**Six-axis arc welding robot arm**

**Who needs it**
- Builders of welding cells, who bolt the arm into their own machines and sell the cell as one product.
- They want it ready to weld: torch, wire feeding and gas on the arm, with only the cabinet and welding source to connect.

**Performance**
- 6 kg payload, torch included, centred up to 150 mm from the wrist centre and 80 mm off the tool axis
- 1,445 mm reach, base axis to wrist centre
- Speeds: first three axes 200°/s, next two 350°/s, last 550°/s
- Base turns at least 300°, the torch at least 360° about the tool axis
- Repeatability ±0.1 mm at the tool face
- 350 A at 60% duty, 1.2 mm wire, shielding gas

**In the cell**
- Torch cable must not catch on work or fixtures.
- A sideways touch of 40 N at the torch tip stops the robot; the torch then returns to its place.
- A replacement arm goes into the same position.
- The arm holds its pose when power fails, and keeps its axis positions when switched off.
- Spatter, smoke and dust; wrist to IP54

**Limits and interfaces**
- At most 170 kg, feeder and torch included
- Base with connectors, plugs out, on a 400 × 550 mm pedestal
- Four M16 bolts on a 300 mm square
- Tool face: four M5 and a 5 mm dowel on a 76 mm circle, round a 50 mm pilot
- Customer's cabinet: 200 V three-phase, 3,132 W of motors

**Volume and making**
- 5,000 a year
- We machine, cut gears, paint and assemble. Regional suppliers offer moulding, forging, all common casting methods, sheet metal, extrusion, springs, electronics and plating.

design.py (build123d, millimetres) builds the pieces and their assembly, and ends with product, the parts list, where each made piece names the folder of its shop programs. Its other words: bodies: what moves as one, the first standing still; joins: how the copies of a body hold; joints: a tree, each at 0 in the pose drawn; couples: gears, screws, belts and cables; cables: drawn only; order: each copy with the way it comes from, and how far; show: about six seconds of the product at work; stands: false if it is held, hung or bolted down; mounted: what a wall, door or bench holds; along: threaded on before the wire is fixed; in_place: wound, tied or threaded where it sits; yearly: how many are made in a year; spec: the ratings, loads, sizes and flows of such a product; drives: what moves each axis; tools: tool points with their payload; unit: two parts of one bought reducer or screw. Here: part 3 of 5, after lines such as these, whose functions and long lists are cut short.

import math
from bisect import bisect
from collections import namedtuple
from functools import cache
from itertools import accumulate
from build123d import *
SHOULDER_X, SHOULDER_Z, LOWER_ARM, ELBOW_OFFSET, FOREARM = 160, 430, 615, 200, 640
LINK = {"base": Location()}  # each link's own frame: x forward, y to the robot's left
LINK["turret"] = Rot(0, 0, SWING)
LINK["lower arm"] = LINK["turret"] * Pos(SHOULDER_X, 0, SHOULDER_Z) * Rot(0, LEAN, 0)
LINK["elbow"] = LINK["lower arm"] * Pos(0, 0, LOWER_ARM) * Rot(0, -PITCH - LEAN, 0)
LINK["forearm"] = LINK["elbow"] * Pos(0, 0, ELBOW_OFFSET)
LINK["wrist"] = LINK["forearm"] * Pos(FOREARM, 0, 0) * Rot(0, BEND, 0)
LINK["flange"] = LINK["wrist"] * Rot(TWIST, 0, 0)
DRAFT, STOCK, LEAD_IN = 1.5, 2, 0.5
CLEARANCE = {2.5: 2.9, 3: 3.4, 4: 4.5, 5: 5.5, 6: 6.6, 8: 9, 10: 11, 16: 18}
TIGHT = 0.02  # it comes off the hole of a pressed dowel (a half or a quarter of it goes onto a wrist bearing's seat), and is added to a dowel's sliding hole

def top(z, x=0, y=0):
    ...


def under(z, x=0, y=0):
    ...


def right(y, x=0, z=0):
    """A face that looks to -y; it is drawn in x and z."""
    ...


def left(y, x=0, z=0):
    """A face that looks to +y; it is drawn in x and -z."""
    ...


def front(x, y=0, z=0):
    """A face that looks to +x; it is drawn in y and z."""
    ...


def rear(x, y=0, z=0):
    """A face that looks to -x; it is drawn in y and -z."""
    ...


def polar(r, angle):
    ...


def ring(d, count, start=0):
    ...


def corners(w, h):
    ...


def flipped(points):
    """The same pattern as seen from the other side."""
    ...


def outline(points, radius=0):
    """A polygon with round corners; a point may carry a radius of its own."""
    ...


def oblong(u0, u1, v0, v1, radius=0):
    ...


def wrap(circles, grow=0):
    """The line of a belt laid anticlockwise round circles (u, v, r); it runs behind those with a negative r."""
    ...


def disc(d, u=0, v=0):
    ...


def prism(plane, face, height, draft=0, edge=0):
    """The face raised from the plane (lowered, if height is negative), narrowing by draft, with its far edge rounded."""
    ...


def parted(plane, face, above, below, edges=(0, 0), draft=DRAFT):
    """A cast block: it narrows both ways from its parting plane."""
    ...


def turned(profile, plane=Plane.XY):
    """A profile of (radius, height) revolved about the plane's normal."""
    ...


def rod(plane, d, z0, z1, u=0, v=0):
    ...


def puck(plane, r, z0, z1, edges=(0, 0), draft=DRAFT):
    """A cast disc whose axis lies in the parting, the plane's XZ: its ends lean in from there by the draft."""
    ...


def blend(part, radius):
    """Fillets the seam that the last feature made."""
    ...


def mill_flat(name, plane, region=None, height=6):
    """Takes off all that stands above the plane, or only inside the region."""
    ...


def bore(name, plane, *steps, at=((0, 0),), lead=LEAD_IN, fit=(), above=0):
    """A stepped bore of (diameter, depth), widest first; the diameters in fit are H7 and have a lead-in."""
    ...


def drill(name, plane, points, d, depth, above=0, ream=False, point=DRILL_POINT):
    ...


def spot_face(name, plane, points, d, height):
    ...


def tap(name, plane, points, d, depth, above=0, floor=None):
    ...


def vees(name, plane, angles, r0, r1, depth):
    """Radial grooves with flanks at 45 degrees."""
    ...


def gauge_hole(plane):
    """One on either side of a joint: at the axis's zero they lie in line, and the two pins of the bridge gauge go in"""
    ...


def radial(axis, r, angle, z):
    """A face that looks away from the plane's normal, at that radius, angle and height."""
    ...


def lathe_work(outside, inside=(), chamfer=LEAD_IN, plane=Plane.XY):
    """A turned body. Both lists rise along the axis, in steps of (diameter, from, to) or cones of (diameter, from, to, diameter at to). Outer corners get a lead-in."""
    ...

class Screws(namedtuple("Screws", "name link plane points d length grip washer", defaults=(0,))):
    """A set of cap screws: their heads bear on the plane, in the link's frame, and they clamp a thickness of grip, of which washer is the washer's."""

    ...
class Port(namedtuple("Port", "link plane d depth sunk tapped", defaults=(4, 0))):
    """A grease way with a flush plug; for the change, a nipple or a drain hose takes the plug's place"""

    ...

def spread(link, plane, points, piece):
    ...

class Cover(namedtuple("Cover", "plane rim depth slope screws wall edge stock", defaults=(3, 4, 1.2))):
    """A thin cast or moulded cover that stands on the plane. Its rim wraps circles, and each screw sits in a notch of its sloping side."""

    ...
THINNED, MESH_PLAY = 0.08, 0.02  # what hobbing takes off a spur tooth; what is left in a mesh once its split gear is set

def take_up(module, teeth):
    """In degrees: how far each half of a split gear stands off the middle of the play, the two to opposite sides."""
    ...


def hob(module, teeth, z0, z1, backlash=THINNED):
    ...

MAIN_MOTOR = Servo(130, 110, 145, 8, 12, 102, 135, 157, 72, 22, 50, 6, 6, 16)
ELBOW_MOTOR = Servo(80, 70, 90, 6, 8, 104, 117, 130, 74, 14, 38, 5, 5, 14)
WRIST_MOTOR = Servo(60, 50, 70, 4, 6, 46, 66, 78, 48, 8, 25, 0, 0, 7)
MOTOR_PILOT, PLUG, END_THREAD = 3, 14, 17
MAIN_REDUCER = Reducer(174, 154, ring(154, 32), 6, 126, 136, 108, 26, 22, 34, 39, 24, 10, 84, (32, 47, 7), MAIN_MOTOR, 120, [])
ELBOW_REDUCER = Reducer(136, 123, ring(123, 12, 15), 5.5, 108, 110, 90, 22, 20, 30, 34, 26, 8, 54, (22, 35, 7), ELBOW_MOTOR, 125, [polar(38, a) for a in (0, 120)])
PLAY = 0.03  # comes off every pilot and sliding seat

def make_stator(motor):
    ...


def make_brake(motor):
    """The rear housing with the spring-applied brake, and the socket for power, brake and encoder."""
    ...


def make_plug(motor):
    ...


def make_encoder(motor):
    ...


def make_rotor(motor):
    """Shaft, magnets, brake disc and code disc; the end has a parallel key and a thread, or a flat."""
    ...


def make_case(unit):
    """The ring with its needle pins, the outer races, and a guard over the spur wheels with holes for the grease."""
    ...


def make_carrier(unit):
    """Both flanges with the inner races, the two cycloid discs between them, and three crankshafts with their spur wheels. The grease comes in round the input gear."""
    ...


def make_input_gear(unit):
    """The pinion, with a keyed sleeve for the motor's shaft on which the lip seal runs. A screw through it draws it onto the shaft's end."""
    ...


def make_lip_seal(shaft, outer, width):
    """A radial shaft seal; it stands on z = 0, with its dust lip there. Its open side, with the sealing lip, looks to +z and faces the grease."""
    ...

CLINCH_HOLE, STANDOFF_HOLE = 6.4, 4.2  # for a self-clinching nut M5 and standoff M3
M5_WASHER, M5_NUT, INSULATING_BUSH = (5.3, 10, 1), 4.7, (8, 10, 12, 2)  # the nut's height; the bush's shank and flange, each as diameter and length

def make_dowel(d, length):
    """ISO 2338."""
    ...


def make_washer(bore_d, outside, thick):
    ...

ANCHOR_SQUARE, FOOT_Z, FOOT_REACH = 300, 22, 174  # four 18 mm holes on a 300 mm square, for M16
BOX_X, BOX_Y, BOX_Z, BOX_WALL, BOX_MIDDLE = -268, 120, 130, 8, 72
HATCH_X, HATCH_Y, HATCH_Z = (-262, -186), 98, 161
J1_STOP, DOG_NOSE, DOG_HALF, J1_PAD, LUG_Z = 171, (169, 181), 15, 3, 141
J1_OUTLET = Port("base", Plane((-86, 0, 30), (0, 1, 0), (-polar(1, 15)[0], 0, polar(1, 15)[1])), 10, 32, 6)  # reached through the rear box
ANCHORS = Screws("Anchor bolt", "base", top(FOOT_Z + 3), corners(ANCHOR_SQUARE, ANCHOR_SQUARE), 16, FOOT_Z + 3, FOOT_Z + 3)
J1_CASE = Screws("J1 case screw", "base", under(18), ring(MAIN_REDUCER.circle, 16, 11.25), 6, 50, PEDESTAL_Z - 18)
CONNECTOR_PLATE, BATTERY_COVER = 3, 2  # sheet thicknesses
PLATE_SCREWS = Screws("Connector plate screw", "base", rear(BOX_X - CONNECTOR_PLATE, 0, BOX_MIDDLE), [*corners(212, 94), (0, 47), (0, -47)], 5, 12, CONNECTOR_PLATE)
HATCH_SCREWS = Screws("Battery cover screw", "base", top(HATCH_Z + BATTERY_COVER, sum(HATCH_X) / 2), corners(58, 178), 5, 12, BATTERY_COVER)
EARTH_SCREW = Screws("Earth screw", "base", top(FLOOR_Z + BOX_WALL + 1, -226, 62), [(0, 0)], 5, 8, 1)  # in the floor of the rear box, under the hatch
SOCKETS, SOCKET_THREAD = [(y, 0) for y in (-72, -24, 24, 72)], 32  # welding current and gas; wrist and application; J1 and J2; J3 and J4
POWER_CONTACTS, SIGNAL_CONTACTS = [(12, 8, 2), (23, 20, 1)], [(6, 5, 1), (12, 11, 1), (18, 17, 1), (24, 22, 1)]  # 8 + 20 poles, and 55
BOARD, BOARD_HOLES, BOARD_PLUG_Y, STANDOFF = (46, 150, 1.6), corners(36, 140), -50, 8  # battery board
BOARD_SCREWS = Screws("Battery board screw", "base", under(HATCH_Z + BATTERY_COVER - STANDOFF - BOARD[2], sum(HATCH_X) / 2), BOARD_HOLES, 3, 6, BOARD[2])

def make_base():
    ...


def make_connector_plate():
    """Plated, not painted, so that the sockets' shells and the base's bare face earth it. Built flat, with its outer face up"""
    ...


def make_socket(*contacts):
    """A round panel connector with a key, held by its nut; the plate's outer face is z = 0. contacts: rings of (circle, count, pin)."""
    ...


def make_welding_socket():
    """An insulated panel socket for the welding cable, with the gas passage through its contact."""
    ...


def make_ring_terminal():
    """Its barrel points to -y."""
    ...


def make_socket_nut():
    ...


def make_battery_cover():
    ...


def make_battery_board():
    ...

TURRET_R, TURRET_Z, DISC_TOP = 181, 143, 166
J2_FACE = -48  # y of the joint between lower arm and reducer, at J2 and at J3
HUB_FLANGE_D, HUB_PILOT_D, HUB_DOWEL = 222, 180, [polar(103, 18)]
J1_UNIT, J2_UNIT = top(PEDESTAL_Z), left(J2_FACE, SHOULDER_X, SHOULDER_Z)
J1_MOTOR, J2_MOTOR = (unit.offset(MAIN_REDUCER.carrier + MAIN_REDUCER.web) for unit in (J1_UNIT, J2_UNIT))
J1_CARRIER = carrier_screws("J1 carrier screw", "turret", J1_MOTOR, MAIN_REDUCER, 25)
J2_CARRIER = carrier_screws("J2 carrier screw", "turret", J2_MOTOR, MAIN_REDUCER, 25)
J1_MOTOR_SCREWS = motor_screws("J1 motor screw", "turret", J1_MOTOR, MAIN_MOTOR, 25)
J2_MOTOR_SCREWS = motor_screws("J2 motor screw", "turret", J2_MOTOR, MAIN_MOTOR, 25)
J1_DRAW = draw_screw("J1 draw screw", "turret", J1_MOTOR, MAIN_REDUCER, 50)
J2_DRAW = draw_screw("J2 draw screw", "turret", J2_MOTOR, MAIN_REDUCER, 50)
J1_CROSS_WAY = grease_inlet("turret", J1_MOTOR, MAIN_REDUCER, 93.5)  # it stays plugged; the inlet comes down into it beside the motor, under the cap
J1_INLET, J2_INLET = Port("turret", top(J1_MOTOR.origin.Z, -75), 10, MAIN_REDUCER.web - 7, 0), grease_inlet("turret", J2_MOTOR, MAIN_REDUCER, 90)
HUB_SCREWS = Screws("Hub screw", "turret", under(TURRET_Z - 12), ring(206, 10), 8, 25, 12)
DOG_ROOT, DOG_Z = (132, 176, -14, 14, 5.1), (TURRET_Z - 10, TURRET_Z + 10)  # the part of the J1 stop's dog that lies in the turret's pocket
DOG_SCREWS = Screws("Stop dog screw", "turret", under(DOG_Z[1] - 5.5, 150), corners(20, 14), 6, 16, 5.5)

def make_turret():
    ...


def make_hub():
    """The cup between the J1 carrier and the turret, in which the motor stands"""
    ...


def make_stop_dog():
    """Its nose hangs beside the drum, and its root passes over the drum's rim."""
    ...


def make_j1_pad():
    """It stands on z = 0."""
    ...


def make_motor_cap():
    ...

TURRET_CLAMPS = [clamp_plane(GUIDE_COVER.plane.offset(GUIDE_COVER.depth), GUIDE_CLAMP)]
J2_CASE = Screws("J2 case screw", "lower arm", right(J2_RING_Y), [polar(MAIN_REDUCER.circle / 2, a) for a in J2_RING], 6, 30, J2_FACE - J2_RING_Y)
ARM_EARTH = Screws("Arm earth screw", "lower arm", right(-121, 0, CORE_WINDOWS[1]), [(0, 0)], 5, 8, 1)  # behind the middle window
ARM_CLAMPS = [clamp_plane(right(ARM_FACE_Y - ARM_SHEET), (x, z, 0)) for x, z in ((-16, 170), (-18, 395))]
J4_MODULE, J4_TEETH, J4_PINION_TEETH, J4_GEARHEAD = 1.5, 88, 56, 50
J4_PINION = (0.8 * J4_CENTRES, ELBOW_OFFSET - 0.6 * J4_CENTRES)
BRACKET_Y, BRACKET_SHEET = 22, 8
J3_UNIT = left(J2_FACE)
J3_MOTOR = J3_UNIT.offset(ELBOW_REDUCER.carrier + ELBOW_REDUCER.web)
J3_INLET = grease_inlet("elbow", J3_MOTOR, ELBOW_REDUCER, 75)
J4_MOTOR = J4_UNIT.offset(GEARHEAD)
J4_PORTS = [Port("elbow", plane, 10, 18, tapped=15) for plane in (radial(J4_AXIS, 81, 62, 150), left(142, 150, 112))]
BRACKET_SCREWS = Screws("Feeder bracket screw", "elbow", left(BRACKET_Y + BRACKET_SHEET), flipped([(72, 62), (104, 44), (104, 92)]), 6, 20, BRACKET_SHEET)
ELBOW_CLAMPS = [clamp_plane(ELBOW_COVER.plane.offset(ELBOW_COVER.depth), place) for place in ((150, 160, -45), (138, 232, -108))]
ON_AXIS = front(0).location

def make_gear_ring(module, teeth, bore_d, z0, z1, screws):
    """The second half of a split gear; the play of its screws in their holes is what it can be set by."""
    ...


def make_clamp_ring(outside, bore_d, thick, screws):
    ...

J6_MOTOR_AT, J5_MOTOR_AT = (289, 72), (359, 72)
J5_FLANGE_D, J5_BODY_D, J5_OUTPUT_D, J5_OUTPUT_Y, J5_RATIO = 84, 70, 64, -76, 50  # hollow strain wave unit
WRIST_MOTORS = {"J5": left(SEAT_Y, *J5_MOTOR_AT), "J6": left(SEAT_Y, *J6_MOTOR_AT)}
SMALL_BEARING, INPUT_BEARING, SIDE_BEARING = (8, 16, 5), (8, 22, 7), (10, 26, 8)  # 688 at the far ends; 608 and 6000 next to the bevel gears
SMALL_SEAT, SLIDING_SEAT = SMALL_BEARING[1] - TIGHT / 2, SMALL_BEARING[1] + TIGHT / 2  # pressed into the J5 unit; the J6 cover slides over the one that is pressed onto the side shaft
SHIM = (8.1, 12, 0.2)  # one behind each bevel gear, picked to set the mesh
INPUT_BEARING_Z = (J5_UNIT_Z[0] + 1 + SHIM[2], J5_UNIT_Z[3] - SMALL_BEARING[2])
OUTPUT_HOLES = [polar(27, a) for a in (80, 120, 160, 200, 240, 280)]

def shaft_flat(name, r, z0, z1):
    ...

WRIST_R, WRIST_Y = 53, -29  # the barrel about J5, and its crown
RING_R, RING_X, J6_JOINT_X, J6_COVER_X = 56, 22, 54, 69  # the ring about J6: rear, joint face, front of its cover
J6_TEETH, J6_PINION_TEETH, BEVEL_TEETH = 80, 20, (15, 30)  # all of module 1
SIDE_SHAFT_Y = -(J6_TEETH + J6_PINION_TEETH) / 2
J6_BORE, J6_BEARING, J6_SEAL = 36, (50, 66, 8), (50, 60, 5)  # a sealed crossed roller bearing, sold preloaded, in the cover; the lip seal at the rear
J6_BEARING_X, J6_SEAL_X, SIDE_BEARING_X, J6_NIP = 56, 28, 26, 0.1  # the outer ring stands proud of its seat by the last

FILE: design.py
J6_GEAR_X, J6_SHAFT_END, FLANGE_X, FLANGE_D = (38, 44, 50), 67, (70, 82), 90  # the wheel is split as the J4 pinion is: rear, split, front
J6_RIM = [(0, 0, RING_R), (SIDE_SHAFT_Y, 0, 22)]

WRIST_SCREWS = Screws("Wrist screw", "wrist", left(J5_OUTPUT_Y + 22), OUTPUT_HOLES, 4, 30, 22)
J6_COVER_SCREWS = Screws("J6 cover screw", "wrist", front(J6_COVER_X - 5), [polar(50, a) for a in (30, 90, 145, 215, 270, 330)], 4, 20, J6_COVER_X - 5 - J6_JOINT_X)
BULGE_SCREWS = Screws("J6 bulge screw", "wrist", front(J6_COVER_X - 4, SIDE_SHAFT_Y), [polar(18, a) for a in (125, 235)], 3, 16, J6_COVER_X - 4 - J6_JOINT_X)
J6_RETAINER_SCREWS = Screws("J6 retainer screw", "wrist", front(J6_BEARING_X + J6_BEARING[2] + 2), ring(73, 6), 3, 8, 2 + J6_NIP)
J6_COVER_DOWELS = [polar(50, a) for a in (0, 118)]
WRIST_PORTS = [*(Port("wrist", side(s * (WRIST_R - 1.5), -4.5, -58), 6, WRIST_R - 17) for side, s in ((top, 1), (under, -1))),  # an inlet and an outlet for the bevel gears, and for the spur gears
               *(Port("wrist", radial(front(0), RING_R - 1, a, J6_GEAR_X[1]), 6, 13) for a in (60, 300))]


@cache
def wrist_body():
    """The outside as cast; it parts on the plane of both axes."""
    with BuildPart() as part:
        add(puck(left(0), WRIST_R, J5_OUTPUT_Y - 3.5, WRIST_Y, (0, 14)))
        add(puck(front(0), RING_R, RING_X, J6_JOINT_X + 3.5, (9, 0)))
        blend(part, 4)
        add(prism(front(RING_X), wrap(J6_RIM, -0.2), 40) & parted(top(0), oblong(RING_X + 10, J6_JOINT_X + 4, -90, 0), 60, 60))
    return part.part


def wrist_rooms():
    """The cores: the bevel gears' room, and the ring gear's room with the bore"""
    bevels = prism(right(J5_OUTPUT_Y - 6), outline([(-18, -18, 17), (23, -18, 4), (23, 18, 4), (-18, 18, 17)]), J5_OUTPUT_Y - 6 - SIDE_SHAFT_Y - 17.5, edge=3)
    gears = prism(front(J6_JOINT_X + 6), wrap([(0, 0, 44), (SIDE_SHAFT_Y, 0, 14.5)]), J6_GEAR_X[0] - J6_JOINT_X - 9, edge=2)
    return [bevels, gears.fuse(rod(front(0), 50, RING_X - 6, J6_JOINT_X))]


def make_wrist_housing():
    floor, seat = J6_GEAR_X[0] - 3, SIDE_BEARING[1] - TIGHT / 2
    with BuildPart() as part:
        add(wrist_body())
        add(wrist_rooms(), mode=Mode.SUBTRACT)
        mill_flat("J5 face", right(J5_OUTPUT_Y), height=7)
        bore("J5 pilot", right(J5_OUTPUT_Y), (J5_OUTPUT_D, 2), fit=[J5_OUTPUT_D])
        WRIST_SCREWS.holes(sunk=27, spot=7.5)
        mill_flat("cover face", front(J6_JOINT_X), height=7)
        bore("J6 seal seat", front(floor), (J6_SEAL[1], floor - J6_SEAL_X), (55, floor - RING_X + 3), fit=[J6_SEAL[1]])
        bore("side shaft seat", front(floor, SIDE_SHAFT_Y), (seat, floor - SIDE_BEARING_X), (22, floor - 21), fit=[seat], above=2)
        J6_COVER_SCREWS.threads()
        BULGE_SCREWS.threads()
        drill("cover dowels", front(J6_JOINT_X), J6_COVER_DOWELS, 4 - TIGHT, 7, ream=True)
        gauge_hole(under(-WRIST_R, 0, J5_OUTPUT_Y + 6))
        gauge_hole(left(RING_R, 36))
        for port in WRIST_PORTS:
            port.hole()
    return part.part


def j6_cover_body():
    return prism(front(J6_JOINT_X - STOCK), wrap(J6_RIM, 0.5), J6_COVER_X - J6_JOINT_X + STOCK, 2, 2)


def make_j6_cover():
    face, seat, depth = rear(J6_JOINT_X), J6_BEARING[1] - TIGHT / 2, J6_COVER_X - J6_BEARING_X
    with BuildPart() as part:
        add(j6_cover_body())
        mill_flat("joint face", face, height=4)
        bore("bearing seat", front(J6_COVER_X), (83, depth - J6_BEARING[2] + J6_NIP), (seat, depth), (61, J6_COVER_X - J6_JOINT_X + 0.5), fit=[seat])
        J6_RETAINER_SCREWS.threads()
        BULGE_SCREWS.holes(sunk=4, spot=6)
        bore("side shaft seat", rear(J6_JOINT_X, SIDE_SHAFT_Y), (SLIDING_SEAT, SMALL_BEARING[2]), (13, SMALL_BEARING[2] + 2), fit=[SLIDING_SEAT])
        drill("dowel holes", face, flipped(J6_COVER_DOWELS), 4 + TIGHT, 7, ream=True)
        J6_COVER_SCREWS.holes(sunk=5)
    return part.part


def make_j6_retainer():
    return make_clamp_ring(82, 61, J6_RETAINER_SCREWS.grip - J6_NIP, J6_RETAINER_SCREWS)


# ---------------------------------------------------------------- J6: built along its axis, with z as the wrist's x
J6_SHOULDER, TOOL_PILOT = 55, (50, 7)  # the flange's own screws leave the outer 4 mm of the pilot free
FLANGE_SCREWS = Screws("Tool flange screw", "flange", front(FLANGE_X[1] - TOOL_PILOT[1]), ring(43, 8, 22.5), 3, 16, FLANGE_X[1] - TOOL_PILOT[1] - J6_SHAFT_END)
J6_RING_SCREWS = Screws("J6 gear ring screw", "flange", front(J6_GEAR_X[2]), ring(66, 6), 3, 10, J6_GEAR_X[2] - J6_GEAR_X[1])
FLANGE_DOWEL = [polar(21.5, 0)]
TOOL_HOLES, TOOL_DOWEL = ring(76, 4, 45), [polar(38, 0)]
# Straight bevel gears, lapped as a pair; lengths count from the apex. The pinion is pinned to its shaft on the bench; the wheel slides onto a flat, and has a set screw
Bevel = namedtuple("Bevel", "teeth mate bore hub_d end fixing_z phase flat")
BEVEL_PINION, BEVEL_WHEEL = Bevel(*BEVEL_TEETH, 6, 12, 23, 19, 0, 0), Bevel(*BEVEL_TEETH[::-1], 8, 16, 20, 15.5, -3 - take_up(1, J6_PINION_TEETH), 3.3)
BEVEL_FACE, BEVEL_PIN, BEVEL_SCREW = 5.5, 2, 4


def make_bevel(gear):
    cone, r = math.atan2(gear.teeth, gear.mate), gear.teeth / 2
    sin, cos, virtual = math.sin(cone), math.cos(cone), gear.teeth / 2 / math.cos(cone)
    toe = 1 - BEVEL_FACE * sin / r
    heel = lambda height: (r + height * cos, r * cos / sin - height * sin)
    involute = lambda radius: math.tan(a := math.acos(min(virtual * math.cos(math.radians(20)) / radius, 1))) - a
    half = lambda height: (math.pi / 2 - MESH_PLAY) / 2 / virtual + involute(virtual) - involute(virtual + height)
    flank = [((virtual + h) * math.sin(half(h)), heel((virtual + h) * math.cos(half(h)) - virtual)) for h in (-1.5, -0.5, -0.1, 0.3, 0.6, 0.9)]
    points = [Vector(x, side * y, z) for side in (-1, 1) for y, (x, z) in flank[::-side]]
    tooth = Solid.make_loft([Wire.make_polygon([p * k for p in points]) for k in (toe, 1)], ruled=True)
    root, back = heel(-1.25), heel(-2.2 if cos > 0.5 else -4)
    with BuildPart() as part:
        add(turned([(gear.bore / 2, root[1] * toe), (root[0] * toe, root[1] * toe), root, (max(back[0], gear.hub_d / 2 + 0.1), back[1]), (gear.hub_d / 2, back[1]), (gear.hub_d / 2, gear.end), (gear.bore / 2, gear.end)]))
        add([tooth.rotate(Axis.Z, gear.phase + 360 * k / gear.teeth) for k in range(gear.teeth)])
        if gear.flat:
            add(prism(top(root[1] * toe), oblong(gear.flat + 0.01, gear.bore / 2 + 1, -3, 3), gear.end - root[1] * toe))
            add(rod(front(0, 0, gear.fixing_z), BEVEL_SCREW, 0, gear.hub_d), mode=Mode.SUBTRACT)
        else:
            add(rod(front(0, 0, gear.fixing_z), BEVEL_PIN, -gear.hub_d, gear.hub_d), mode=Mode.SUBTRACT)
    return part.part


def bevel_pin(gear):
    """A grooved pin, which holds in a drilled hole; its ridges are left out"""
    return front(-gear.hub_d / 2, 0, gear.fixing_z).location * make_dowel(BEVEL_PIN, gear.hub_d)


def make_side_shaft():
    """The large bearing's seat is ground to m5, the small one's to k5."""
    (d, _, width), (end_d, _, end_width), wheel = SIDE_BEARING, SMALL_BEARING, BEVEL_WHEEL
    shoulder, x0, x1 = wheel.end + SHIM[2], J6_GEAR_X[0] - 0.5, J6_GEAR_X[2] + 0.5
    with BuildPart() as part:
        add(lathe_work([(wheel.bore - 0.01, 6, shoulder), (d + TIGHT / 2, shoulder, SIDE_BEARING_X + width), (14, SIDE_BEARING_X + width, x0), (J6_PINION_TEETH + 2, x0, x1),
                        (10.4, x1, J6_JOINT_X), (end_d + TIGHT / 4, J6_JOINT_X, J6_JOINT_X + end_width)], chamfer=0.3))
        hob(1, J6_PINION_TEETH, x0, x1)
        shaft_flat("wheel flat", wheel.flat, 0, shoulder)
    return part.part


def make_j6_shaft():
    d, start, (x0, split, _) = J6_BEARING[0], J6_SEAL_X - 1, J6_GEAR_X
    with BuildPart() as part:
        add(lathe_work([(d, start, x0 - 3), (J6_SHOULDER, x0 - 3, x0), (J6_TEETH + 2, x0, split), (J6_SHOULDER - 0.01, split, J6_BEARING_X), (d, J6_BEARING_X, J6_SHAFT_END)], [(J6_BORE, start, J6_SHAFT_END)]))
        hob(1, J6_TEETH, x0, split)
        tap(J6_RING_SCREWS.name, top(split), J6_RING_SCREWS.points, J6_RING_SCREWS.d, split - x0 + 1.5)
        FLANGE_SCREWS.threads(ON_AXIS)
        drill("flange dowel", top(J6_SHAFT_END), FLANGE_DOWEL, 3 - TIGHT, 5, ream=True)
    return part.part


def make_j6_gear_ring():
    return make_gear_ring(1, J6_TEETH, J6_SHOULDER, *J6_GEAR_X[1:], J6_RING_SCREWS)


def make_tool_flange():
    (x0, x1), neck, floor = FLANGE_X, J6_BEARING_X + J6_BEARING[2], FLANGE_X[1] - TOOL_PILOT[1]
    with BuildPart() as part:
        add(lathe_work([(J6_SHOULDER, neck, x0), (FLANGE_D - PLAY, x0, x1)], [(J6_BEARING[0] + PLAY, neck, J6_SHAFT_END), (J6_BORE, J6_SHAFT_END, floor), (TOOL_PILOT[0], floor, x1)]))
        FLANGE_SCREWS.holes(ON_AXIS)
        drill("shaft dowel", top(floor), FLANGE_DOWEL, 3 + TIGHT, FLANGE_SCREWS.grip + 1, ream=True)
        tap("tool screws", top(x1), TOOL_HOLES, 5, x1 - x0 + 2)
        drill("tool dowel", top(x1), TOOL_DOWEL, 5 - TIGHT, 7, ream=True)
    return part.part


# ================================================================ collision sensor and torch
# Only the torch holder, the neck's plug and conductor, the liner, the tip holder and the contact tip carry the welding voltage.
# Boot, holder sleeve, neck bush, neck sleeve and nozzle insulator wrap them from end to end, 4 mm of creepage at least; the insulator at the flange is a second barrier.
INSULATOR_X, INSULATOR_R = (71, 94), 55
MOUNT_R, MOUNT_X, MOUNT_ARM_Y = 46, 102, 17
MOUNT_PILOT, MOUNT_DOWEL = (44, 4), [(0, -38)]
SENSOR_X, SENSOR_D, SENSOR_FLAT, SENSOR_PAD = (150, 235), 56, 24, (154, 183)
SENSOR_FLUTES, SENSOR_DOWELS = (25, 60, 120, 155, 205, 335), (158, 179)  # their angles; x of the dowels in the mount's pad
MOUNT_ARM = [(98, -30), (98, -46), (130, -72, 10), (204, -72, 8), (222, -54, 4), (214, -44, 3), (204, -44, 3), (202, -31, 2), (SENSOR_PAD[1], -31, 2),
             (SENSOR_PAD[1], STOCK - SENSOR_FLAT, 1.5), (SENSOR_PAD[0], STOCK - SENSOR_FLAT, 1.5), (150, -54, 4), (134, -54, 8), (110, -30)]
HOOD_X, CLAMP_X, CLAMP_D = (208, 274), (270, 315), 36
NECK_D, NECK_APEX, NECK_ANGLE, NECK_BEND_R, NECK_START, NECK_END, NECK_RING = 18, 352, 45, 80, 290, 117, (22, 5)
NOZZLE_Z, TORCH_TIP = 142, 192  # from the apex of the bend, as is the neck's end
NOZZLE_AXIS = Plane((NECK_APEX, 0, 0), (0, 1, 0), (polar(1, NECK_ANGLE)[0], 0, -polar(1, NECK_ANGLE)[1]))

MOUNT_WASHERS = INSULATING_BUSH[3] + M5_WASHER[2]
MOUNT_SCREWS = Screws("Torch mount screw", "flange", front(MOUNT_X + MOUNT_WASHERS), TOOL_HOLES, 5, 30, MOUNT_X + MOUNT_WASHERS - FLANGE_X[1], MOUNT_WASHERS)  # through the insulator, into the steel flange
SENSOR_SCREWS = Screws("Sensor screw", "flange", under(-65.5, sum(SENSOR_PAD) / 2), corners(18, 17), 5, 50, 65.5 - SENSOR_FLAT)


def make_insulator():
    """Its skirt is centred on the tool flange and its spigot centres the mount; a dowel clocks each."""
    (x0, x1), (pilot, height), sunk = INSULATOR_X, MOUNT_PILOT, INSULATING_BUSH[1] - (MOUNT_X - INSULATOR_X[1]) + 0.5
    with BuildPart() as part:
        add(lathe_work([(2 * INSULATOR_R + 4, x0, x0 + 8), (2 * INSULATOR_R, x0 + 8, x1 - 5), (2 * INSULATOR_R, x1 - 5, x1, 2 * INSULATOR_R - 10), (pilot - PLAY, x1, x1 + height)],
                       [(FLANGE_D + PLAY, x0, FLANGE_X[1]), (J6_BORE, FLANGE_X[1], x1 + height)]))
        spot_face("bush seats", top(x1 - sunk), MOUNT_SCREWS.points, INSULATING_BUSH[0] + 0.1, sunk)
        drill(MOUNT_SCREWS.name, top(x1 - sunk), MOUNT_SCREWS.points, CLEARANCE[MOUNT_SCREWS.d], x1 - sunk - FLANGE_X[1] + 0.5)
        drill("mount dowel", top(x1), MOUNT_DOWEL, 5 + TIGHT, 7, ream=True)
        drill("tool dowel", under(FLANGE_X[1]), flipped(TOOL_DOWEL), 5 + TIGHT, 7, ream=True)
        gauge_hole(front(INSULATOR_R, 0, FLANGE_X[1] + 3))
    return part.part


@cache
def torch_mount_body():
    with BuildPart() as part:
        add(puck(Plane((0, 0, 0), (0, 0, 1), (1, 0, 0)), MOUNT_R, INSULATOR_X[1] - 3.2, MOUNT_X + 3, (0, 2)))
        add(parted(right(0), outline(MOUNT_ARM), MOUNT_ARM_Y, MOUNT_ARM_Y, (1.2, 1.2)))
        blend(part, 2)
    return part.part


def make_torch_mount():
    face = rear(INSULATOR_X[1])
    with BuildPart() as part:
        add(torch_mount_body())
        mill_flat("flange face", face, height=6)
        bore("pilot", face, (MOUNT_PILOT[0], MOUNT_X - INSULATOR_X[1] + 3.5), fit=[MOUNT_PILOT[0]])
        drill("bush holes", face, flipped(MOUNT_SCREWS.points), INSULATING_BUSH[0] + 0.1, 11)
        drill("mount dowel", face, flipped(MOUNT_DOWEL), 5 - TIGHT, 7, ream=True)
        for plane in (left(MOUNT_ARM_Y + 3), right(-MOUNT_ARM_Y - 3)):
            mill_flat("screw seats", plane, oblong(MOUNT_X, MOUNT_X + 17, -54, 54, 7.1), 28)
        mill_flat("sensor seat", top(-SENSOR_FLAT), oblong(SENSOR_PAD[0] - 14, SENSOR_PAD[1] + 14, -30, 30, 11), 4)
        drill("sensor dowels", top(-SENSOR_FLAT), [(x, 0) for x in SENSOR_DOWELS], 4 + TIGHT, 6, ream=True)
        SENSOR_SCREWS.holes(sunk=9)
    return part.part


# ---------------------------------------------------------------- the sensor's inside
# The spring presses the piston, and that the plunger's three hardened pins, into the vees of the seat ring with 240 N. They touch at six points, so the torch
# comes back to the same place without play. A side force of 30 N at the tip, a twist of 5 N m or a push along the axis lifts a pin and drives the piston back.
# After 0.6 mm, or 1.1 degrees, the switch lets go. The plunger can tip 10 degrees: 40 mm more at the tip, or 160 ms at the teaching speed.
SPRING, SPRING_X = (3.8, 40, 3, 52, 36), 185  # wire, outside, working coils, free and fitted length
SENSOR_BORE, SENSOR_THREAD, SENSOR_TRAVEL = 45, 52, 8
PISTON_X = (SPRING_X + SENSOR_TRAVEL, SPRING_X + SPRING[4] + 3.5)
PLUNGER_D, PLUNGER_X = 30, (219, 288)
SEAT_PIN, SEAT_PIN_R = (5, 12), 21.7
SEAT_PIN_X, SEAT_ANGLES = PISTON_X[1] + SEAT_PIN[0] / 2, (90, 210, 330)
SEAT_X = (SEAT_PIN_X + 1, SENSOR_X[1] + 2.5)
CAP_X = (SENSOR_X[1] - 12, SEAT_X[1] + 2.5)
SWITCH_AT = front(SENSOR_D / 2 - 0.5, 0, PISTON_X[0] + 6)
GUIDE_PIN = (3, 6)  # one keeps the seat ring from turning in the body, and one keys the neck into the plunger
GUIDE_PIN_AT, NECK_KEY_AT = rear(-SENSOR_BORE / 2, 0, SENSOR_X[1] - 3), left(PLUNGER_D / 2, 0, PLUNGER_X[1] - 7)


def pin_slot(name, plane, sunk, toward):
    """Through a wall, from a guide pin's place to the open end."""
    mill_flat(name, plane.offset(-sunk), wrap([(0, toward * v, GUIDE_PIN[0] / 2 + 0.01) for v in (-1, 10)]), sunk + 4)


def make_sensor_body():
    (x0, x1), seat = SENSOR_X, right(-SENSOR_FLAT)
    with BuildPart() as part:
        add(lathe_work([(SENSOR_D, x0, CAP_X[0] - 1), (SENSOR_THREAD - 2.5, CAP_X[0] - 1, CAP_X[0] + 2), (SENSOR_THREAD, CAP_X[0] + 2, x1)], [(32, x0, SPRING_X), (SENSOR_BORE, SPRING_X, x1)]))
        for angle in SENSOR_FLUTES:
            mill_flat("flute", under(HOOD_X[0] - 1), disc(20, *polar(SENSOR_D / 2 + 8.8, -angle)), HOOD_X[0] - 1 - x0)
        mill_flat("mount seat", seat, oblong(-26, 26, x0 - 8, SENSOR_PAD[1] + 1, 7.1), 5)
        tap(SENSOR_SCREWS.name, seat, [(v, sum(SENSOR_PAD) / 2 + u) for u, v in SENSOR_SCREWS.points], SENSOR_SCREWS.d, 14)
        drill("mount dowels", seat, [(0, x) for x in SENSOR_DOWELS], 4 - TIGHT, 6, ream=True)
        drill("label holes", left(SENSOR_D / 2), [(0, -x) for x in (x0 + 12, HOOD_X[0] - 6)], 3, 3)
        spot_face("switch", SWITCH_AT, [(0, 0)], 10, 3)
        tap("switch", SWITCH_AT, [(0, 0)], 6, 8)
        pin_slot("guide slot", GUIDE_PIN_AT, 1, -1)
    return part.part


def make_sensor_piston():
    """A sleeve round the spring. The switch's plunger stands on its rear land, just before the ramp."""
    d, (x0, x1), ramp = SENSOR_BORE - 0.1, PISTON_X, SWITCH_AT.origin.Z + 0.2
    with BuildPart() as part:
        add(lathe_work([(d, x0, ramp), (d, ramp, ramp + 1, d - 2), (d - 2, ramp + 1, ramp + 10), (d - 2, ramp + 10, ramp + 11, d), (d, ramp + 11, x1)],
                       [(SPRING[1] + 0.6, x0, SPRING_X + SPRING[4]), (PLUNGER_D + 3, SPRING_X + SPRING[4], x1)]))
    return part.part


def make_seat_ring():
    """It is hardened last and not ground, so it lies loose in the bore until the cap clamps it, and its pin is glued."""
    x0, x1 = SEAT_X
    with BuildPart() as part:
        add(lathe_work([(SENSOR_BORE - 0.2, x0, SENSOR_X[1]), (SENSOR_THREAD - 2, SENSOR_X[1], x1)], [(PLUNGER_D + 5, x0, x1)], 0.3))
        vees("pin seats", under(x0), [-a for a in SEAT_ANGLES], PLUNGER_D / 2, SENSOR_BORE / 2 + 1, SEAT_PIN_X + SEAT_PIN[0] / math.sqrt(2) - x0)
        drill("guide pin", GUIDE_PIN_AT, [(0, 0)], GUIDE_PIN[0] + 0.1, 6.5)
    return part.part


def make_sensor_cap():
    """It clamps the seat ring's flange to the body."""
    with BuildPart() as part:
        add(lathe_work([(SENSOR_D, *CAP_X)], [(SENSOR_THREAD, CAP_X[0], SEAT_X[1] - 3), (SENSOR_THREAD + 0.5, SEAT_X[1] - 3, SEAT_X[1]), (PLUNGER_D + 8, SEAT_X[1], CAP_X[1])]))
    return part.part


def make_sensor_spring():
    wire, outside, _, _, fitted = SPRING
    with BuildPart() as part:
        add(lathe_work([(outside, 0, fitted)], [(outside - 2 * wire, 0, fitted)], 0))
    return part.part


def make_switch():
    """A plunger switch M6, normally open; the piston holds it closed, so a broken lead stops the robot too."""
    reach = SWITCH_AT.origin.X - SENSOR_BORE / 2 + 0.05
    return lathe_work([(0.4, -reach, 0.6 - reach, 1.6), (1.6, 0.6 - reach, 1 - reach), (6, 1 - reach, 0), (8.5, 0, 7), (5, 7, 10)], chamfer=0.3)


# ---------------------------------------------------------------- the torch's inside
SLEEVE_D, SLEEVE_X = (19, 24), (213, 236, 275.5)  # the holder's sleeve: its two diameters; rear, step, front
TAIL_D, HOLDER_D, HOLDER_BORE, HOLDER_X = 14, 20, 7, (202, SLEEVE_X[1] + 4, 264)
CABLE_END, SOCKET_D, SOCKET_X = HOLDER_X[0] - 5, 12, HOLDER_X[2] - 15
PLUG_X, O_RING, O_RING_X = (SOCKET_X + 3, HOLDER_X[2] + 8), (9.5, 1.5), HOLDER_X[2] - 6
COLLAR_X = (PLUG_X[1] + 4, PLUNGER_X[1] + 1, PLUNGER_X[1] + 6, 318)  # its rear; its flange, from and to; its front
CONDUCTOR, CONDUCTOR_X, CONDUCTOR_END, NECK_SLEEVE_D = (14, 9), HOLDER_X[2] + 2, NECK_END + 4, 16
TIP_SEAT, TIP_THREAD, WIRE_LINER = CONDUCTOR_END + 35, 8, (3.8, 1.8)
GAP = 0.05  # for glue or solder


def make_plunger():
    """The part of the sensor that gives. It holds the torch holder in its sleeve, and takes the neck's collar and union nut."""
    x0, x1 = PLUNGER_X
    with BuildPart() as part:
        add(lathe_work([(PLUNGER_D, x0, CLAMP_X[0] - 2), (PLUNGER_D - 2.5, CLAMP_X[0] - 2, CLAMP_X[0] + 1), (PLUNGER_D, CLAMP_X[0] + 1, x1)], [(SLEEVE_D[0], x0, SLEEVE_X[1]), (SLEEVE_D[1], SLEEVE_X[1], x1)]))
        for angle in SEAT_ANGLES:
            drill("seat pin", radial(Plane.XY, PLUNGER_D / 2, angle, SEAT_PIN_X), [(0, 0)], SEAT_PIN[0] - TIGHT, 7.5, ream=True)
        pin_slot("key slot", NECK_KEY_AT, 4, -1)
    return part.part


def make_holder_sleeve():
    x0, step, x1 = SLEEVE_X
    with BuildPart() as part:
        add(lathe_work([(SLEEVE_D[0] - GAP, x0, step), (SLEEVE_D[1] - GAP, step, x1)], [(TAIL_D, x0, HOLDER_X[1]), (HOLDER_D, HOLDER_X[1], x1)], 0.3))
    return part.part


def make_torch_holder():
    """It carries current, wire and gas from the torch cable to the neck. The floor of its socket holds the neck's liner in."""
    x0, shoulder, x1 = HOLDER_X
    with BuildPart() as part:
        add(lathe_work([(TAIL_D, x0, SLEEVE_X[0] - 3), (TAIL_D - 1.6, SLEEVE_X[0] - 3, SLEEVE_X[0]), (TAIL_D - GAP, SLEEVE_X[0], shoulder), (HOLDER_D - GAP, shoulder, x1)],
                       [(HOLDER_BORE, x0, SOCKET_X), (SOCKET_D, SOCKET_X, x1)]))
    return part.part


def make_cable_nut():
    """The torch cable's end: it draws the copper braid's sleeve onto the holder's tail."""
    with BuildPart() as part:
        with BuildSketch(top(CABLE_END)):
            RegularPolygon(8.5, 6, major_radius=False)
            Circle(HOLDER_BORE / 2, mode=Mode.SUBTRACT)
        extrude(amount=SLEEVE_X[0] - CABLE_END)
        add(rod(Plane.XY, TAIL_D, HOLDER_X[0], SLEEVE_X[0]), mode=Mode.SUBTRACT)
    return part.part


def make_cable_boot():
    """It carries the cable's jacket on over the nut, onto the holder's sleeve."""
    return lathe_work([(24, CABLE_END, PLUNGER_X[0] - 1)], [(SLEEVE_D[0] - 0.5, CABLE_END, PLUNGER_X[0] - 1)])


def make_neck_plug():
    (x0, x1), face, (ring_d, cord) = PLUG_X, HOLDER_X[2], O_RING
    groove = (O_RING_X - 0.7 * cord, O_RING_X + 0.7 * cord)
    with BuildPart() as part:
        add(lathe_work([(SOCKET_D - GAP, x0, groove[0]), (ring_d + 0.1, *groove), (SOCKET_D - GAP, groove[1], face), (HOLDER_D - 0.1, face, x1)],
                       [(HOLDER_BORE, x0, CONDUCTOR_X), (CONDUCTOR[0] + GAP, CONDUCTOR_X, x1)], 0.3))
    return part.part


def make_o_ring():
    return Solid.make_torus(sum(O_RING) / 2, O_RING[1] / 2)


def make_neck_bush():
    """The union nut's force goes from the collar through it into the plug."""
    with BuildPart() as part:
        add(lathe_work([(HOLDER_D - 0.1, PLUG_X[1], COLLAR_X[0])], [(NECK_SLEEVE_D + 0.1, PLUG_X[1], COLLAR_X[0])], 0.2))
    return part.part


def make_neck_collar():
    x0, rim0, rim1, x1 = COLLAR_X
    with BuildPart() as part:
        add(lathe_work([(SLEEVE_D[1] - PLAY, x0, rim0), (PLUNGER_D - 2.5, rim0, rim1), (NECK_RING[0], rim1, x1)], [(NECK_SLEEVE_D, x0, NECK_START), (NECK_D + GAP, NECK_START, x1)], 0.3))
        drill("key pin", NECK_KEY_AT.offset((SLEEVE_D[1] - PLUNGER_D) / 2), [(0, 0)], GUIDE_PIN[0] - TIGHT, 5.5, ream=True)
    return part.part


def make_neck_clamp():
    """A union nut, 34 across its flats."""
    (x0, x1), seat = CLAMP_X, COLLAR_X[2]
    with BuildPart() as part:
        add(lathe_work([(CLAMP_D, x0, x1 - 4), (CLAMP_D, x1 - 4, x1, CLAMP_D - 10)], [(PLUNGER_D, x0, seat - 4), (PLUNGER_D + 0.5, seat - 4, seat), (NECK_RING[0] + 0.2, seat, x1)]))
        mill_flat("hexagon", top(HOOD_X[1] + 3), Face(disc(CLAMP_D + 26).outer_wire(), [outline(ring(34 / math.cos(math.pi / 6), 6)).outer_wire()]), x1 - HOOD_X[1] - 3)
    return part.part


def hood_profile():
    """The outside and the inside, as (radius, x)."""
    x0, x1 = HOOD_X
    r, mouth = SENSOR_D / 2, CLAMP_D / 2 + 0.5
    return ([(r + 3.5, x0), (r + 3.1, x0 + 29, 0.8), (r + 1.7, x0 + 29.5), (r + 1.6, x0 + 35, 1), (r + 0.3, x0 + 37, 1), (r - 1.5, x1, 5), (mouth, x1)],
            [(mouth, x1 - 3), (r - 4.5, x1 - 3, 2), (r - 2.5, CAP_X[1] + 3), (r - 1, CAP_X[1]), (r - 1, x0)])


def make_hood():
    outside, inside = hood_profile()
    with BuildPart() as part:
        add(turned(outside + inside))
    return part.part


def neck_tube(d, bore_d, start, end):
    reach = NECK_BEND_R * math.tan(math.radians(NECK_ANGLE / 2))
    with BuildPart() as part:
        with BuildLine() as path:
            Line((start, 0, 0), (NECK_APEX - reach, 0, 0))
            TangentArc((NECK_APEX - reach, 0, 0), NOZZLE_AXIS.offset(reach).origin, tangent=(1, 0, 0))
            Line(NOZZLE_AXIS.offset(reach).origin, NOZZLE_AXIS.offset(end).origin)
        with BuildSketch(front(start)):
            Circle(d / 2)
            Circle(bore_d / 2, mode=Mode.SUBTRACT)
        sweep(path=path.line)
    return part.part


def make_neck():
    return neck_tube(NECK_D, NECK_SLEEVE_D, NECK_START, NECK_END)


def make_neck_sleeve():
    return neck_tube(NECK_SLEEVE_D, CONDUCTOR[0], PLUG_X[1], CONDUCTOR_END)


def make_neck_conductor():
    with BuildPart() as part:
        add(neck_tube(*CONDUCTOR, CONDUCTOR_X, CONDUCTOR_END))
        add(rod(NOZZLE_AXIS, 10, CONDUCTOR_END - 14, CONDUCTOR_END), mode=Mode.SUBTRACT)  # M10 x 1 for the tip holder
    return part.part


def make_wire_liner():
    """It runs from the holder's socket to the contact tip; the gas passes the flats of its nipple, and flows round it."""
    with BuildPart() as part:
        add(neck_tube(*WIRE_LINER, PLUG_X[0], TIP_SEAT - TIP_THREAD))
        extrude(front(SOCKET_X) * oblong(-5.2, 5.2, -2, 2, 1), PLUG_X[0] - SOCKET_X)
        add(turned([(0, SOCKET_X), (1.6, SOCKET_X), (WIRE_LINER[1] / 2, PLUG_X[0]), (0, PLUG_X[0])], front(0)), mode=Mode.SUBTRACT)
    return part.part


def make_neck_ring():
    """The nozzle's insulator is screwed up against it."""
    d, length = NECK_RING
    with BuildPart() as part:
        add(lathe_work([(d, NECK_END - length, NECK_END)], [(NECK_D + GAP, NECK_END - length, NECK_END)], 0.3))
    return part.part


def make_tip_holder():
    z = CONDUCTOR_END
    with BuildPart() as part:
        add(lathe_work([(10, z - 11, z - 3), (8.7, z - 3, z), (NECK_SLEEVE_D, z, z + 3), (12.4, z + 3, z + 6), (14, z + 6, z + 13), (10, z + 13, TIP_SEAT)], [(5, z - 11, TIP_SEAT)], 0.3))
        drill("gas bore", under(z - 11), [(0, 0)], HOLDER_BORE, 31)
        tap("contact tip", top(TIP_SEAT), [(0, 0)], 6, TIP_THREAD + 2)
        drill("gas holes", front(5, 0, z + 18), [(0, 0)], 2, 10.5)
    return part.part


def make_nozzle_insulator():
    z = CONDUCTOR_END
    return lathe_work([(21, NECK_END, NOZZLE_Z), (18, NOZZLE_Z, NOZZLE_Z + 10)], [(NECK_SLEEVE_D + 0.1, NECK_END, z + 4), (14, z + 4, z + 15), (14.5, z + 15, NOZZLE_Z + 10)])


def make_nozzle():
    z = NOZZLE_Z
    with BuildPart() as part:
        add(lathe_work([(22, z, z + 24), (22, z + 24, TORCH_TIP - 4, 16)], [(18, z, z + 11), (18.5, z + 11, z + 14), (16, z + 14, z + 24), (16, z + 24, TORCH_TIP - 4, 13)], 0.3))
    return part.part


def make_contact_tip():
    """A cone leads the wire in from the liner."""
    z = TIP_SEAT - TIP_THREAD
    return lathe_work([(6, z, TIP_SEAT), (8, TIP_SEAT, TORCH_TIP - 10), (8, TORCH_TIP - 10, TORCH_TIP, 5)], [(3, z, z + 2, 1.3), (1.3, z + 2, TORCH_TIP)], 0)


# ================================================================ wire feeder; its frame has the wire on x, and the outlet at the origin
FEEDER = Pos(-72, 0, 187) * Rot(0, -12, 0)  # on the elbow
FEEDER_X, FEEDER_Z, FEEDER_Y, FEEDER_WALL, FEEDER_SPLIT = (-190, 0), (-128, 46), -16, 3, -46


def corner_circles(u0, u1, v0, v1, r):
    return [(u0 + r, v0 + r, r), (u1 - r, v0 + r, r), (u1 - r, v1 - r, r), (u0 + r, v1 - r, r)]


def on_feeder(plane):
    return Plane(FEEDER * plane.location)


FEEDER_RIM = corner_circles(*FEEDER_X, *FEEDER_Z, 12)
FEEDER_PARTS = {"lid": (FEEDER_SPLIT + 0.25, FEEDER_Z[1]), "door": (FEEDER_Z[0], FEEDER_SPLIT - 0.25)}
FEEDER_BOSSES = {name: [(x, z) for x in (FEEDER_X[0] + 11, FEEDER_X[1] - 11) for z in (z0 + 11, z1 - 11)] for name, (z0, z1) in FEEDER_PARTS.items()}
FEEDER_COVER_SCREWS = {name: Screws(f"Feeder {name} screw", "elbow", on_feeder(right(FEEDER_Y - 3)), points, 4, 12, 3) for name, points in FEEDER_BOSSES.items()}
FEEDER_COVERS = {name: Cover(right(FEEDER_Y), corner_circles(*FEEDER_X, *span, 12), 12, 10, FEEDER_COVER_SCREWS[name], 2.5, 4, 0) for name, span in FEEDER_PARTS.items()}
CASE_SCREWS = Screws("Feeder case screw", "elbow", on_feeder(right(BRACKET_Y - FEEDER_WALL)), [(-30, -70), (-30, -108), (-158, -108), (-158, -70)], 6, 10, FEEDER_WALL)
# The drive's plate is live. Its screws pass it in insulating bushes, with their nuts on the bushes' flanges, so their heads outside are dead
DRIVE_PLATE, DRIVE_WASHER = 9, (5.3, 15, 2)
DRIVE_SCREWS = Screws("Wire drive screw", "elbow", on_feeder(left(BRACKET_Y + DRIVE_WASHER[2])), flipped([(-150, 24), (-95, 24), (-150, -28), (-40, -28)]), 5, 25,
                      DRIVE_WASHER[2] + FEEDER_WALL + DRIVE_PLATE + INSULATING_BUSH[3], DRIVE_WASHER[2])
DRIVE_BUSHES = on_feeder(right(BRACKET_Y - FEEDER_WALL - DRIVE_PLATE))
VALVE, VALVE_PORTS = (-118, -72, -119, -97, 22), (-80, -110)  # the gas valve: from and to in x and z, thickness; x of its inlet and outlet
VALVE_SCREWS = Screws("Gas valve screw", "elbow", on_feeder(right(BRACKET_Y - FEEDER_WALL - VALVE[4])), [(-108, -110), (-82, -110)], 4, 30, VALVE[4] + FEEDER_WALL)
FEED_MOTOR_AT, FEED_MOTOR_D = (-95, -52), 62
ROLLS, ROLL_D, KNOB_X, LINE_X = [(x, z) for x in (-125, -65) for z in (-15.5, 15.5)], 30, -160, -32
FEEDER_HOLES = {"torch cable": (front(FEEDER_X[1]), 25), "wire inlet": (rear(FEEDER_X[0]), 10.5), "knob": (top(FEEDER_Z[1], KNOB_X), 10.5),
                "welding line": (top(FEEDER_Z[1], LINE_X), 21), "control lead": (front(FEEDER_X[1], 0, -76), 18)}


def feeder_case_body():
    """The outside, and the room with the holes that the mould makes."""
    rim, depth = right(FEEDER_Y), BRACKET_Y - FEEDER_Y
    posts = sum(FEEDER_BOSSES.values(), [])
    bosses = [prism(right(BRACKET_Y - 1, *p), disc(9.5), depth - 1, 0.7).cut(prism(right(FEEDER_Y, *p), disc(3), -11, 0.5)) for p in posts]
    cored = [prism(right(BRACKET_Y, *p), disc(4.5), depth - 15, 0.7) for p in posts]
    holes = [rod(right(BRACKET_Y), d, 0, FEEDER_WALL, *p) for d, points in ((FEED_MOTOR_D + 2, [FEED_MOTOR_AT]), (CLEARANCE[6], CASE_SCREWS.points), (CLEARANCE[4], VALVE_SCREWS.points), (INSULATING_BUSH[0] + 0.2, flipped(DRIVE_SCREWS.points))) for p in points]
    return prism(rim, wrap(FEEDER_RIM), -depth, DRAFT, 5).cut(*cored), prism(rim, wrap(FEEDER_RIM, -FEEDER_WALL), FEEDER_WALL - depth, DRAFT, 2).cut(*bosses).fuse(*holes)


def make_feeder_case():
    outside, room = feeder_case_body()
    with BuildPart() as part:
        add(outside)
        add(room, mode=Mode.SUBTRACT)
        for screws in FEEDER_COVER_SCREWS.values():
            screws.threads(FEEDER)
        for name, (plane, d) in FEEDER_HOLES.items():
            drill(name, plane, [(0, 0)], d, FEEDER_WALL + 1.5)
    return part.part


def feeder_cover_room(cover):
    return cover.room().fuse(*(rod(cover.plane, CLEARANCE[4], 0, cover.screws.grip, *p) for p in cover.screws.points))


def make_feeder_cover(name):
    cover = FEEDER_COVERS[name]
    with BuildPart() as part:
        add(cover.outside())
        add(feeder_cover_room(cover), mode=Mode.SUBTRACT)
    return part.part

def make_wire_drive():
    """A four-roll drive on its plate, with the guides, the power clamp and the geared motor, whose frame is insulated from it"""
    wall = right(BRACKET_Y - FEEDER_WALL)
    with BuildPart() as part:
        add(prism(wall, wrap([(-158, -32, 8), (*FEED_MOTOR_AT, 36), (-32, -32, 8), (-32, 26, 8), (-158, 26, 8)]), DRIVE_PLATE))
        add([rod(wall, d, DRIVE_PLATE, height, *p) for p in ROLLS for d, height in ((ROLL_D, 25), (10, 29))])
        add([prism(wall.offset(DRIVE_PLATE), oblong(*span), 18) for span in ((-182, -146, -10, 14), (-106, -84, -6, 6), (-46, -16, -14, 14))])
        add(turned([(0, 0), (FEED_MOTOR_D / 2, 0), (FEED_MOTOR_D / 2, 88, 3), (22, 88), (22, 108, 3), (0, 108)], left(BRACKET_Y - FEEDER_WALL, *FEED_MOTOR_AT)))
        add([rod(wall, INSULATING_BUSH[0] + 0.1, 0, DRIVE_PLATE, *p) for p in flipped(DRIVE_SCREWS.points)], mode=Mode.SUBTRACT)
        add([rod(front(0), 2, -182, -16), rod(front(0), 10, -182, -170), rod(top(14, KNOB_X), 8, -12, 0)], mode=Mode.SUBTRACT)
    return part.part


def make_gas_valve():
    """Its block, its two hose nipples and its coil."""
    x0, x1, z0, z1, thick = VALVE
    wall = right(BRACKET_Y - FEEDER_WALL)
    with BuildPart() as part:
        add(prism(wall, oblong(x0, x1, z0, z1, 2), thick))
        add([rod(top(z1, x, 2), 8, 0, 6) for x in VALVE_PORTS])
        add(rod(front(x1, wall.origin.Y - thick / 2, (z0 + z1) / 2), 18, 0, 20))
        add([rod(wall, CLEARANCE[4], 0, thick, *p) for p in VALVE_SCREWS.points], mode=Mode.SUBTRACT)
    return part.part


def make_pressure_knob():
    """It sets the rolls' pressure; z = 0 is the wire."""
    with BuildPart() as part:
        add(lathe_work([(8, 4, 14), (10, 14, 56), (16, 56, 68), (22, 68, 90)], chamfer=1))
        add([rod(Plane.XY, 4, 68, 90, *p) for p in ring(24, 10)], mode=Mode.SUBTRACT)
    return part.part


def make_inlet_guide():
    """The quick coupling of the wire conduit; z runs against the wire."""
    return lathe_work([(10, 172, 182), (10.2, 182, 191), (18, 191, 212)], [(3, 172, 200), (10, 200, 212)])


def bracket_points(points):
    return [(round(p.X, 1), round(p.Z, 1)) for p in ((FEEDER * Pos(x, 0, z)).position for x, z in points)]


def make_feeder_bracket():
    a, b, c, d = bracket_points(CASE_SCREWS.points)
    motor, = bracket_points([FEED_MOTOR_AT])
    rim = [(104, 44, 11), (104, 92, 11), (*a, 11), (*motor, -FEED_MOTOR_D / 2 - 3), (*d, 11), (*c, 11), (0, 0, -62)]
    face = right(BRACKET_Y + BRACKET_SHEET)
    with BuildPart() as part:
        extrude(face * wrap(rim), BRACKET_SHEET)
        drill("elbow screws", face.offset(BRACKET_SHEET), flipped(BRACKET_SCREWS.points), CLEARANCE[6], BRACKET_SHEET + 1)
        tap("valve screws", face.offset(BRACKET_SHEET), bracket_points(VALVE_SCREWS.points), 4, BRACKET_SHEET + 2)
        tap("case screws", face.offset(BRACKET_SHEET), [a, b, c, d], 6, BRACKET_SHEET + 2)
    return part.part


# ================================================================ where the drives stand
def on(link, plane, turn=0):
    return LINK[link] * plane.location * Rot(0, 0, turn)


def meshed(direction, teeth, pinion_teeth):
    """The angle at which a pinion that lies in that direction fits a wheel at angle 0."""
    return direction + 180 + 180 / pinion_teeth + direction * teeth / pinion_teeth


J4_MESH = meshed(math.degrees(math.atan2(J4_PINION[1] - ELBOW_OFFSET, J4_PINION[0])), J4_TEETH, J4_PINION_TEETH) + take_up(J4_MODULE, J4_PINION_TEETH)
MOTOR_AT = {"J1": on("turret", J1_MOTOR, 180), "J2": on("turret", J2_MOTOR), "J3": on("elbow", J3_MOTOR, 180), "J4": on("elbow", J4_MOTOR, 90),
            "J5": on("forearm", WRIST_MOTORS["J5"], 90), "J6": on("forearm", WRIST_MOTORS["J6"], 90)}
MOTORS = {"Main": (MAIN_MOTOR, ["J1", "J2"]), "Elbow": (ELBOW_MOTOR, ["J3"]), "Wrist": (WRIST_MOTOR, ["J4", "J5", "J6"])}
PULLEY_AT = {j: on("forearm", right(0, *at), -90) for j, at in (("J5", J5_MOTOR_AT), ("J6", J6_MOTOR_AT))}
J4_AT, J4_PINION_AT = LINK["forearm"] * ON_AXIS, on("elbow", front(0, *J4_PINION), J4_MESH)
J5_AT, J5_OUTPUT_AT = on("forearm", right(0, FOREARM)), on("wrist", right(0))
J6_AT, SIDE_SHAFT_AT = LINK["flange"] * ON_AXIS, on("wrist", front(0, SIDE_SHAFT_Y), meshed(180, J6_TEETH, J6_PINION_TEETH) - 180 + take_up(1, J6_PINION_TEETH))
BEVEL_PINION_AT = on("wrist", right(SIDE_SHAFT_Y))
INPUT_BEARING_AT, SIDE_BEARING_AT = J5_OUTPUT_AT * Pos(0, 0, INPUT_BEARING_Z[0]), SIDE_SHAFT_AT * Pos(0, 0, SIDE_BEARING_X)
SMALL_BEARINGS_AT = [J5_OUTPUT_AT * Pos(0, 0, INPUT_BEARING_Z[1]), SIDE_SHAFT_AT * Pos(0, 0, J6_JOINT_X)]
J1_PADS_AT = [on("turret", side(s * DOG_HALF, sum(DOG_NOSE) / 2, (DOG_Z[0] + TURRET_Z - 1) / 2)) for side, s in ((left, 1), (right, -1))]
SEAT_PINS_AT = [J6_AT * radial(Plane.XY, SEAT_PIN_R - SEAT_PIN[1], angle, SEAT_PIN_X).location for angle in SEAT_ANGLES]
CARRIER_DOWELS_AT = [on("elbow", J3_UNIT) * Pos(u, v, ELBOW_REDUCER.carrier) * Rot(0, 0, math.degrees(math.atan2(v, u))) for u, v in ELBOW_REDUCER.dowels]
PORTS = [J1_OUTLET, J1_CROSS_WAY, J1_INLET, J2_INLET, J3_INLET, *J4_PORTS]
CLAMPS = [(link, plane) for link, planes in (("turret", TURRET_CLAMPS), ("lower arm", ARM_CLAMPS), ("elbow", ELBOW_CLAMPS)) for plane in planes]
FEEDER_AT, NOZZLE_AT, HATCH_AT = LINK["elbow"] * FEEDER, on("flange", NOZZLE_AXIS), top(HATCH_Z, sum(HATCH_X) / 2)
CONNECTOR_FACE = rear(BOX_X, 0, BOX_MIDDLE)


def motor_parts(size, make):
    motor, joints = MOTORS[size]
    piece = make(motor)
    return [MOTOR_AT[j] * piece for j in joints]


def copies(piece, *places):
    return [place * piece for place in places]


if __name__ == "__main__":
    turret, arm, elbow, forearm, wrist, flange = (LINK[name] for name in ("turret", "lower arm", "elbow", "forearm", "wrist", "flange"))
    seal_place = under(-MOTOR_PILOT - 1).location
    input_depth = lambda unit: Pos(0, 0, -unit.carrier - unit.web)
    assembly = Compound(children=[
        Location() * make_base(),  # Base-1
        *ANCHORS.copies(),  # Anchor bolt
        *spread("base", top(FOOT_Z), ANCHORS.points, make_washer(17, 30, 3)),  # Anchor washer
        on("base", CONNECTOR_FACE) * make_connector_plate(),  # Connector plate-1
        *PLATE_SCREWS.copies(),  # Connector plate screw
        *spread("base", CONNECTOR_FACE.offset(CONNECTOR_PLATE), SOCKETS[2:], make_socket(*POWER_CONTACTS)),  # Socket
        on("base", CONNECTOR_FACE.offset(CONNECTOR_PLATE)) * Pos(*SOCKETS[1]) * make_socket(*SIGNAL_CONTACTS),  # Signal socket-1
        on("base", CONNECTOR_FACE.offset(CONNECTOR_PLATE)) * Pos(*SOCKETS[0]) * make_welding_socket(),  # Welding socket-1
        *spread("base", CONNECTOR_FACE.offset(-6), SOCKETS, make_socket_nut()),  # Socket nut
        *copies(make_ring_terminal(), *(on(screw.link, screw.plane.offset(-screw.grip)) for screw in (EARTH_SCREW, ARM_EARTH))),  # Earth terminal
        *EARTH_SCREW.copies(),  # Earth screw
        on("base", HATCH_AT) * make_battery_cover(),  # Battery cover-1
        *HATCH_SCREWS.copies(),  # Battery cover screw
        *spread("base", BOARD_SCREWS.plane.offset(-BOARD[2] - STANDOFF), BOARD_HOLES, make_washer(3, STANDOFF_HOLE, STANDOFF)),  # Standoff
        on("base", BOARD_SCREWS.plane.offset(-BOARD[2])) * make_battery_board(),  # Battery board-1
        *BOARD_SCREWS.copies(),  # Battery board screw
        *[port.plug() for port in PORTS],  # Port plug

        *copies(make_case(MAIN_REDUCER), on("base", J1_UNIT), on("lower arm", left(J2_FACE))),  # Main reducer case
        *copies(make_carrier(MAIN_REDUCER), on("turret", J1_UNIT), on("turret", J2_UNIT)),  # Main reducer carrier
        *copies(make_input_gear(MAIN_REDUCER), *(MOTOR_AT[j] * input_depth(MAIN_REDUCER) for j in ("J1", "J2"))),  # Main reducer pinion
        *copies(make_lip_seal(*MAIN_REDUCER.seal), *(MOTOR_AT[j] * seal_place for j in ("J1", "J2"))),  # Main motor seal
        *motor_parts("Main", make_stator),  # Main motor stator
        *motor_parts("Main", make_brake),  # Main motor brake
        *motor_parts("Main", make_encoder),  # Main motor encoder
        *motor_parts("Main", make_plug),  # Main motor plug
        *motor_parts("Main", make_rotor),  # Main motor rotor
        *J1_CASE.copies(),  # J1 case screw
        *J1_CARRIER.copies(),  # J1 carrier screw
        *J1_MOTOR_SCREWS.copies(),  # J1 motor screw
        *J1_DRAW.copies(),  # J1 draw screw
        *J2_CASE.copies(),  # J2 case screw
        *J2_CARRIER.copies(),  # J2 carrier screw
        *J2_MOTOR_SCREWS.copies(),  # J2 motor screw
        *J2_DRAW.copies(),  # J2 draw screw

        turret * make_turret(),  # Turret-1
        turret * make_hub(),  # Hub-1
        *HUB_SCREWS.copies(),  # Hub screw
        *spread("turret", top(TURRET_Z - 8), HUB_DOWEL, make_dowel(6, 16)),  # Hub dowel
        turret * make_stop_dog(),  # Stop dog-1
        *DOG_SCREWS.copies(),  # Stop dog screw
        *copies(make_j1_pad(), *J1_PADS_AT),  # J1 stop pad
        turret * make_motor_cap(),  # Motor cap-1
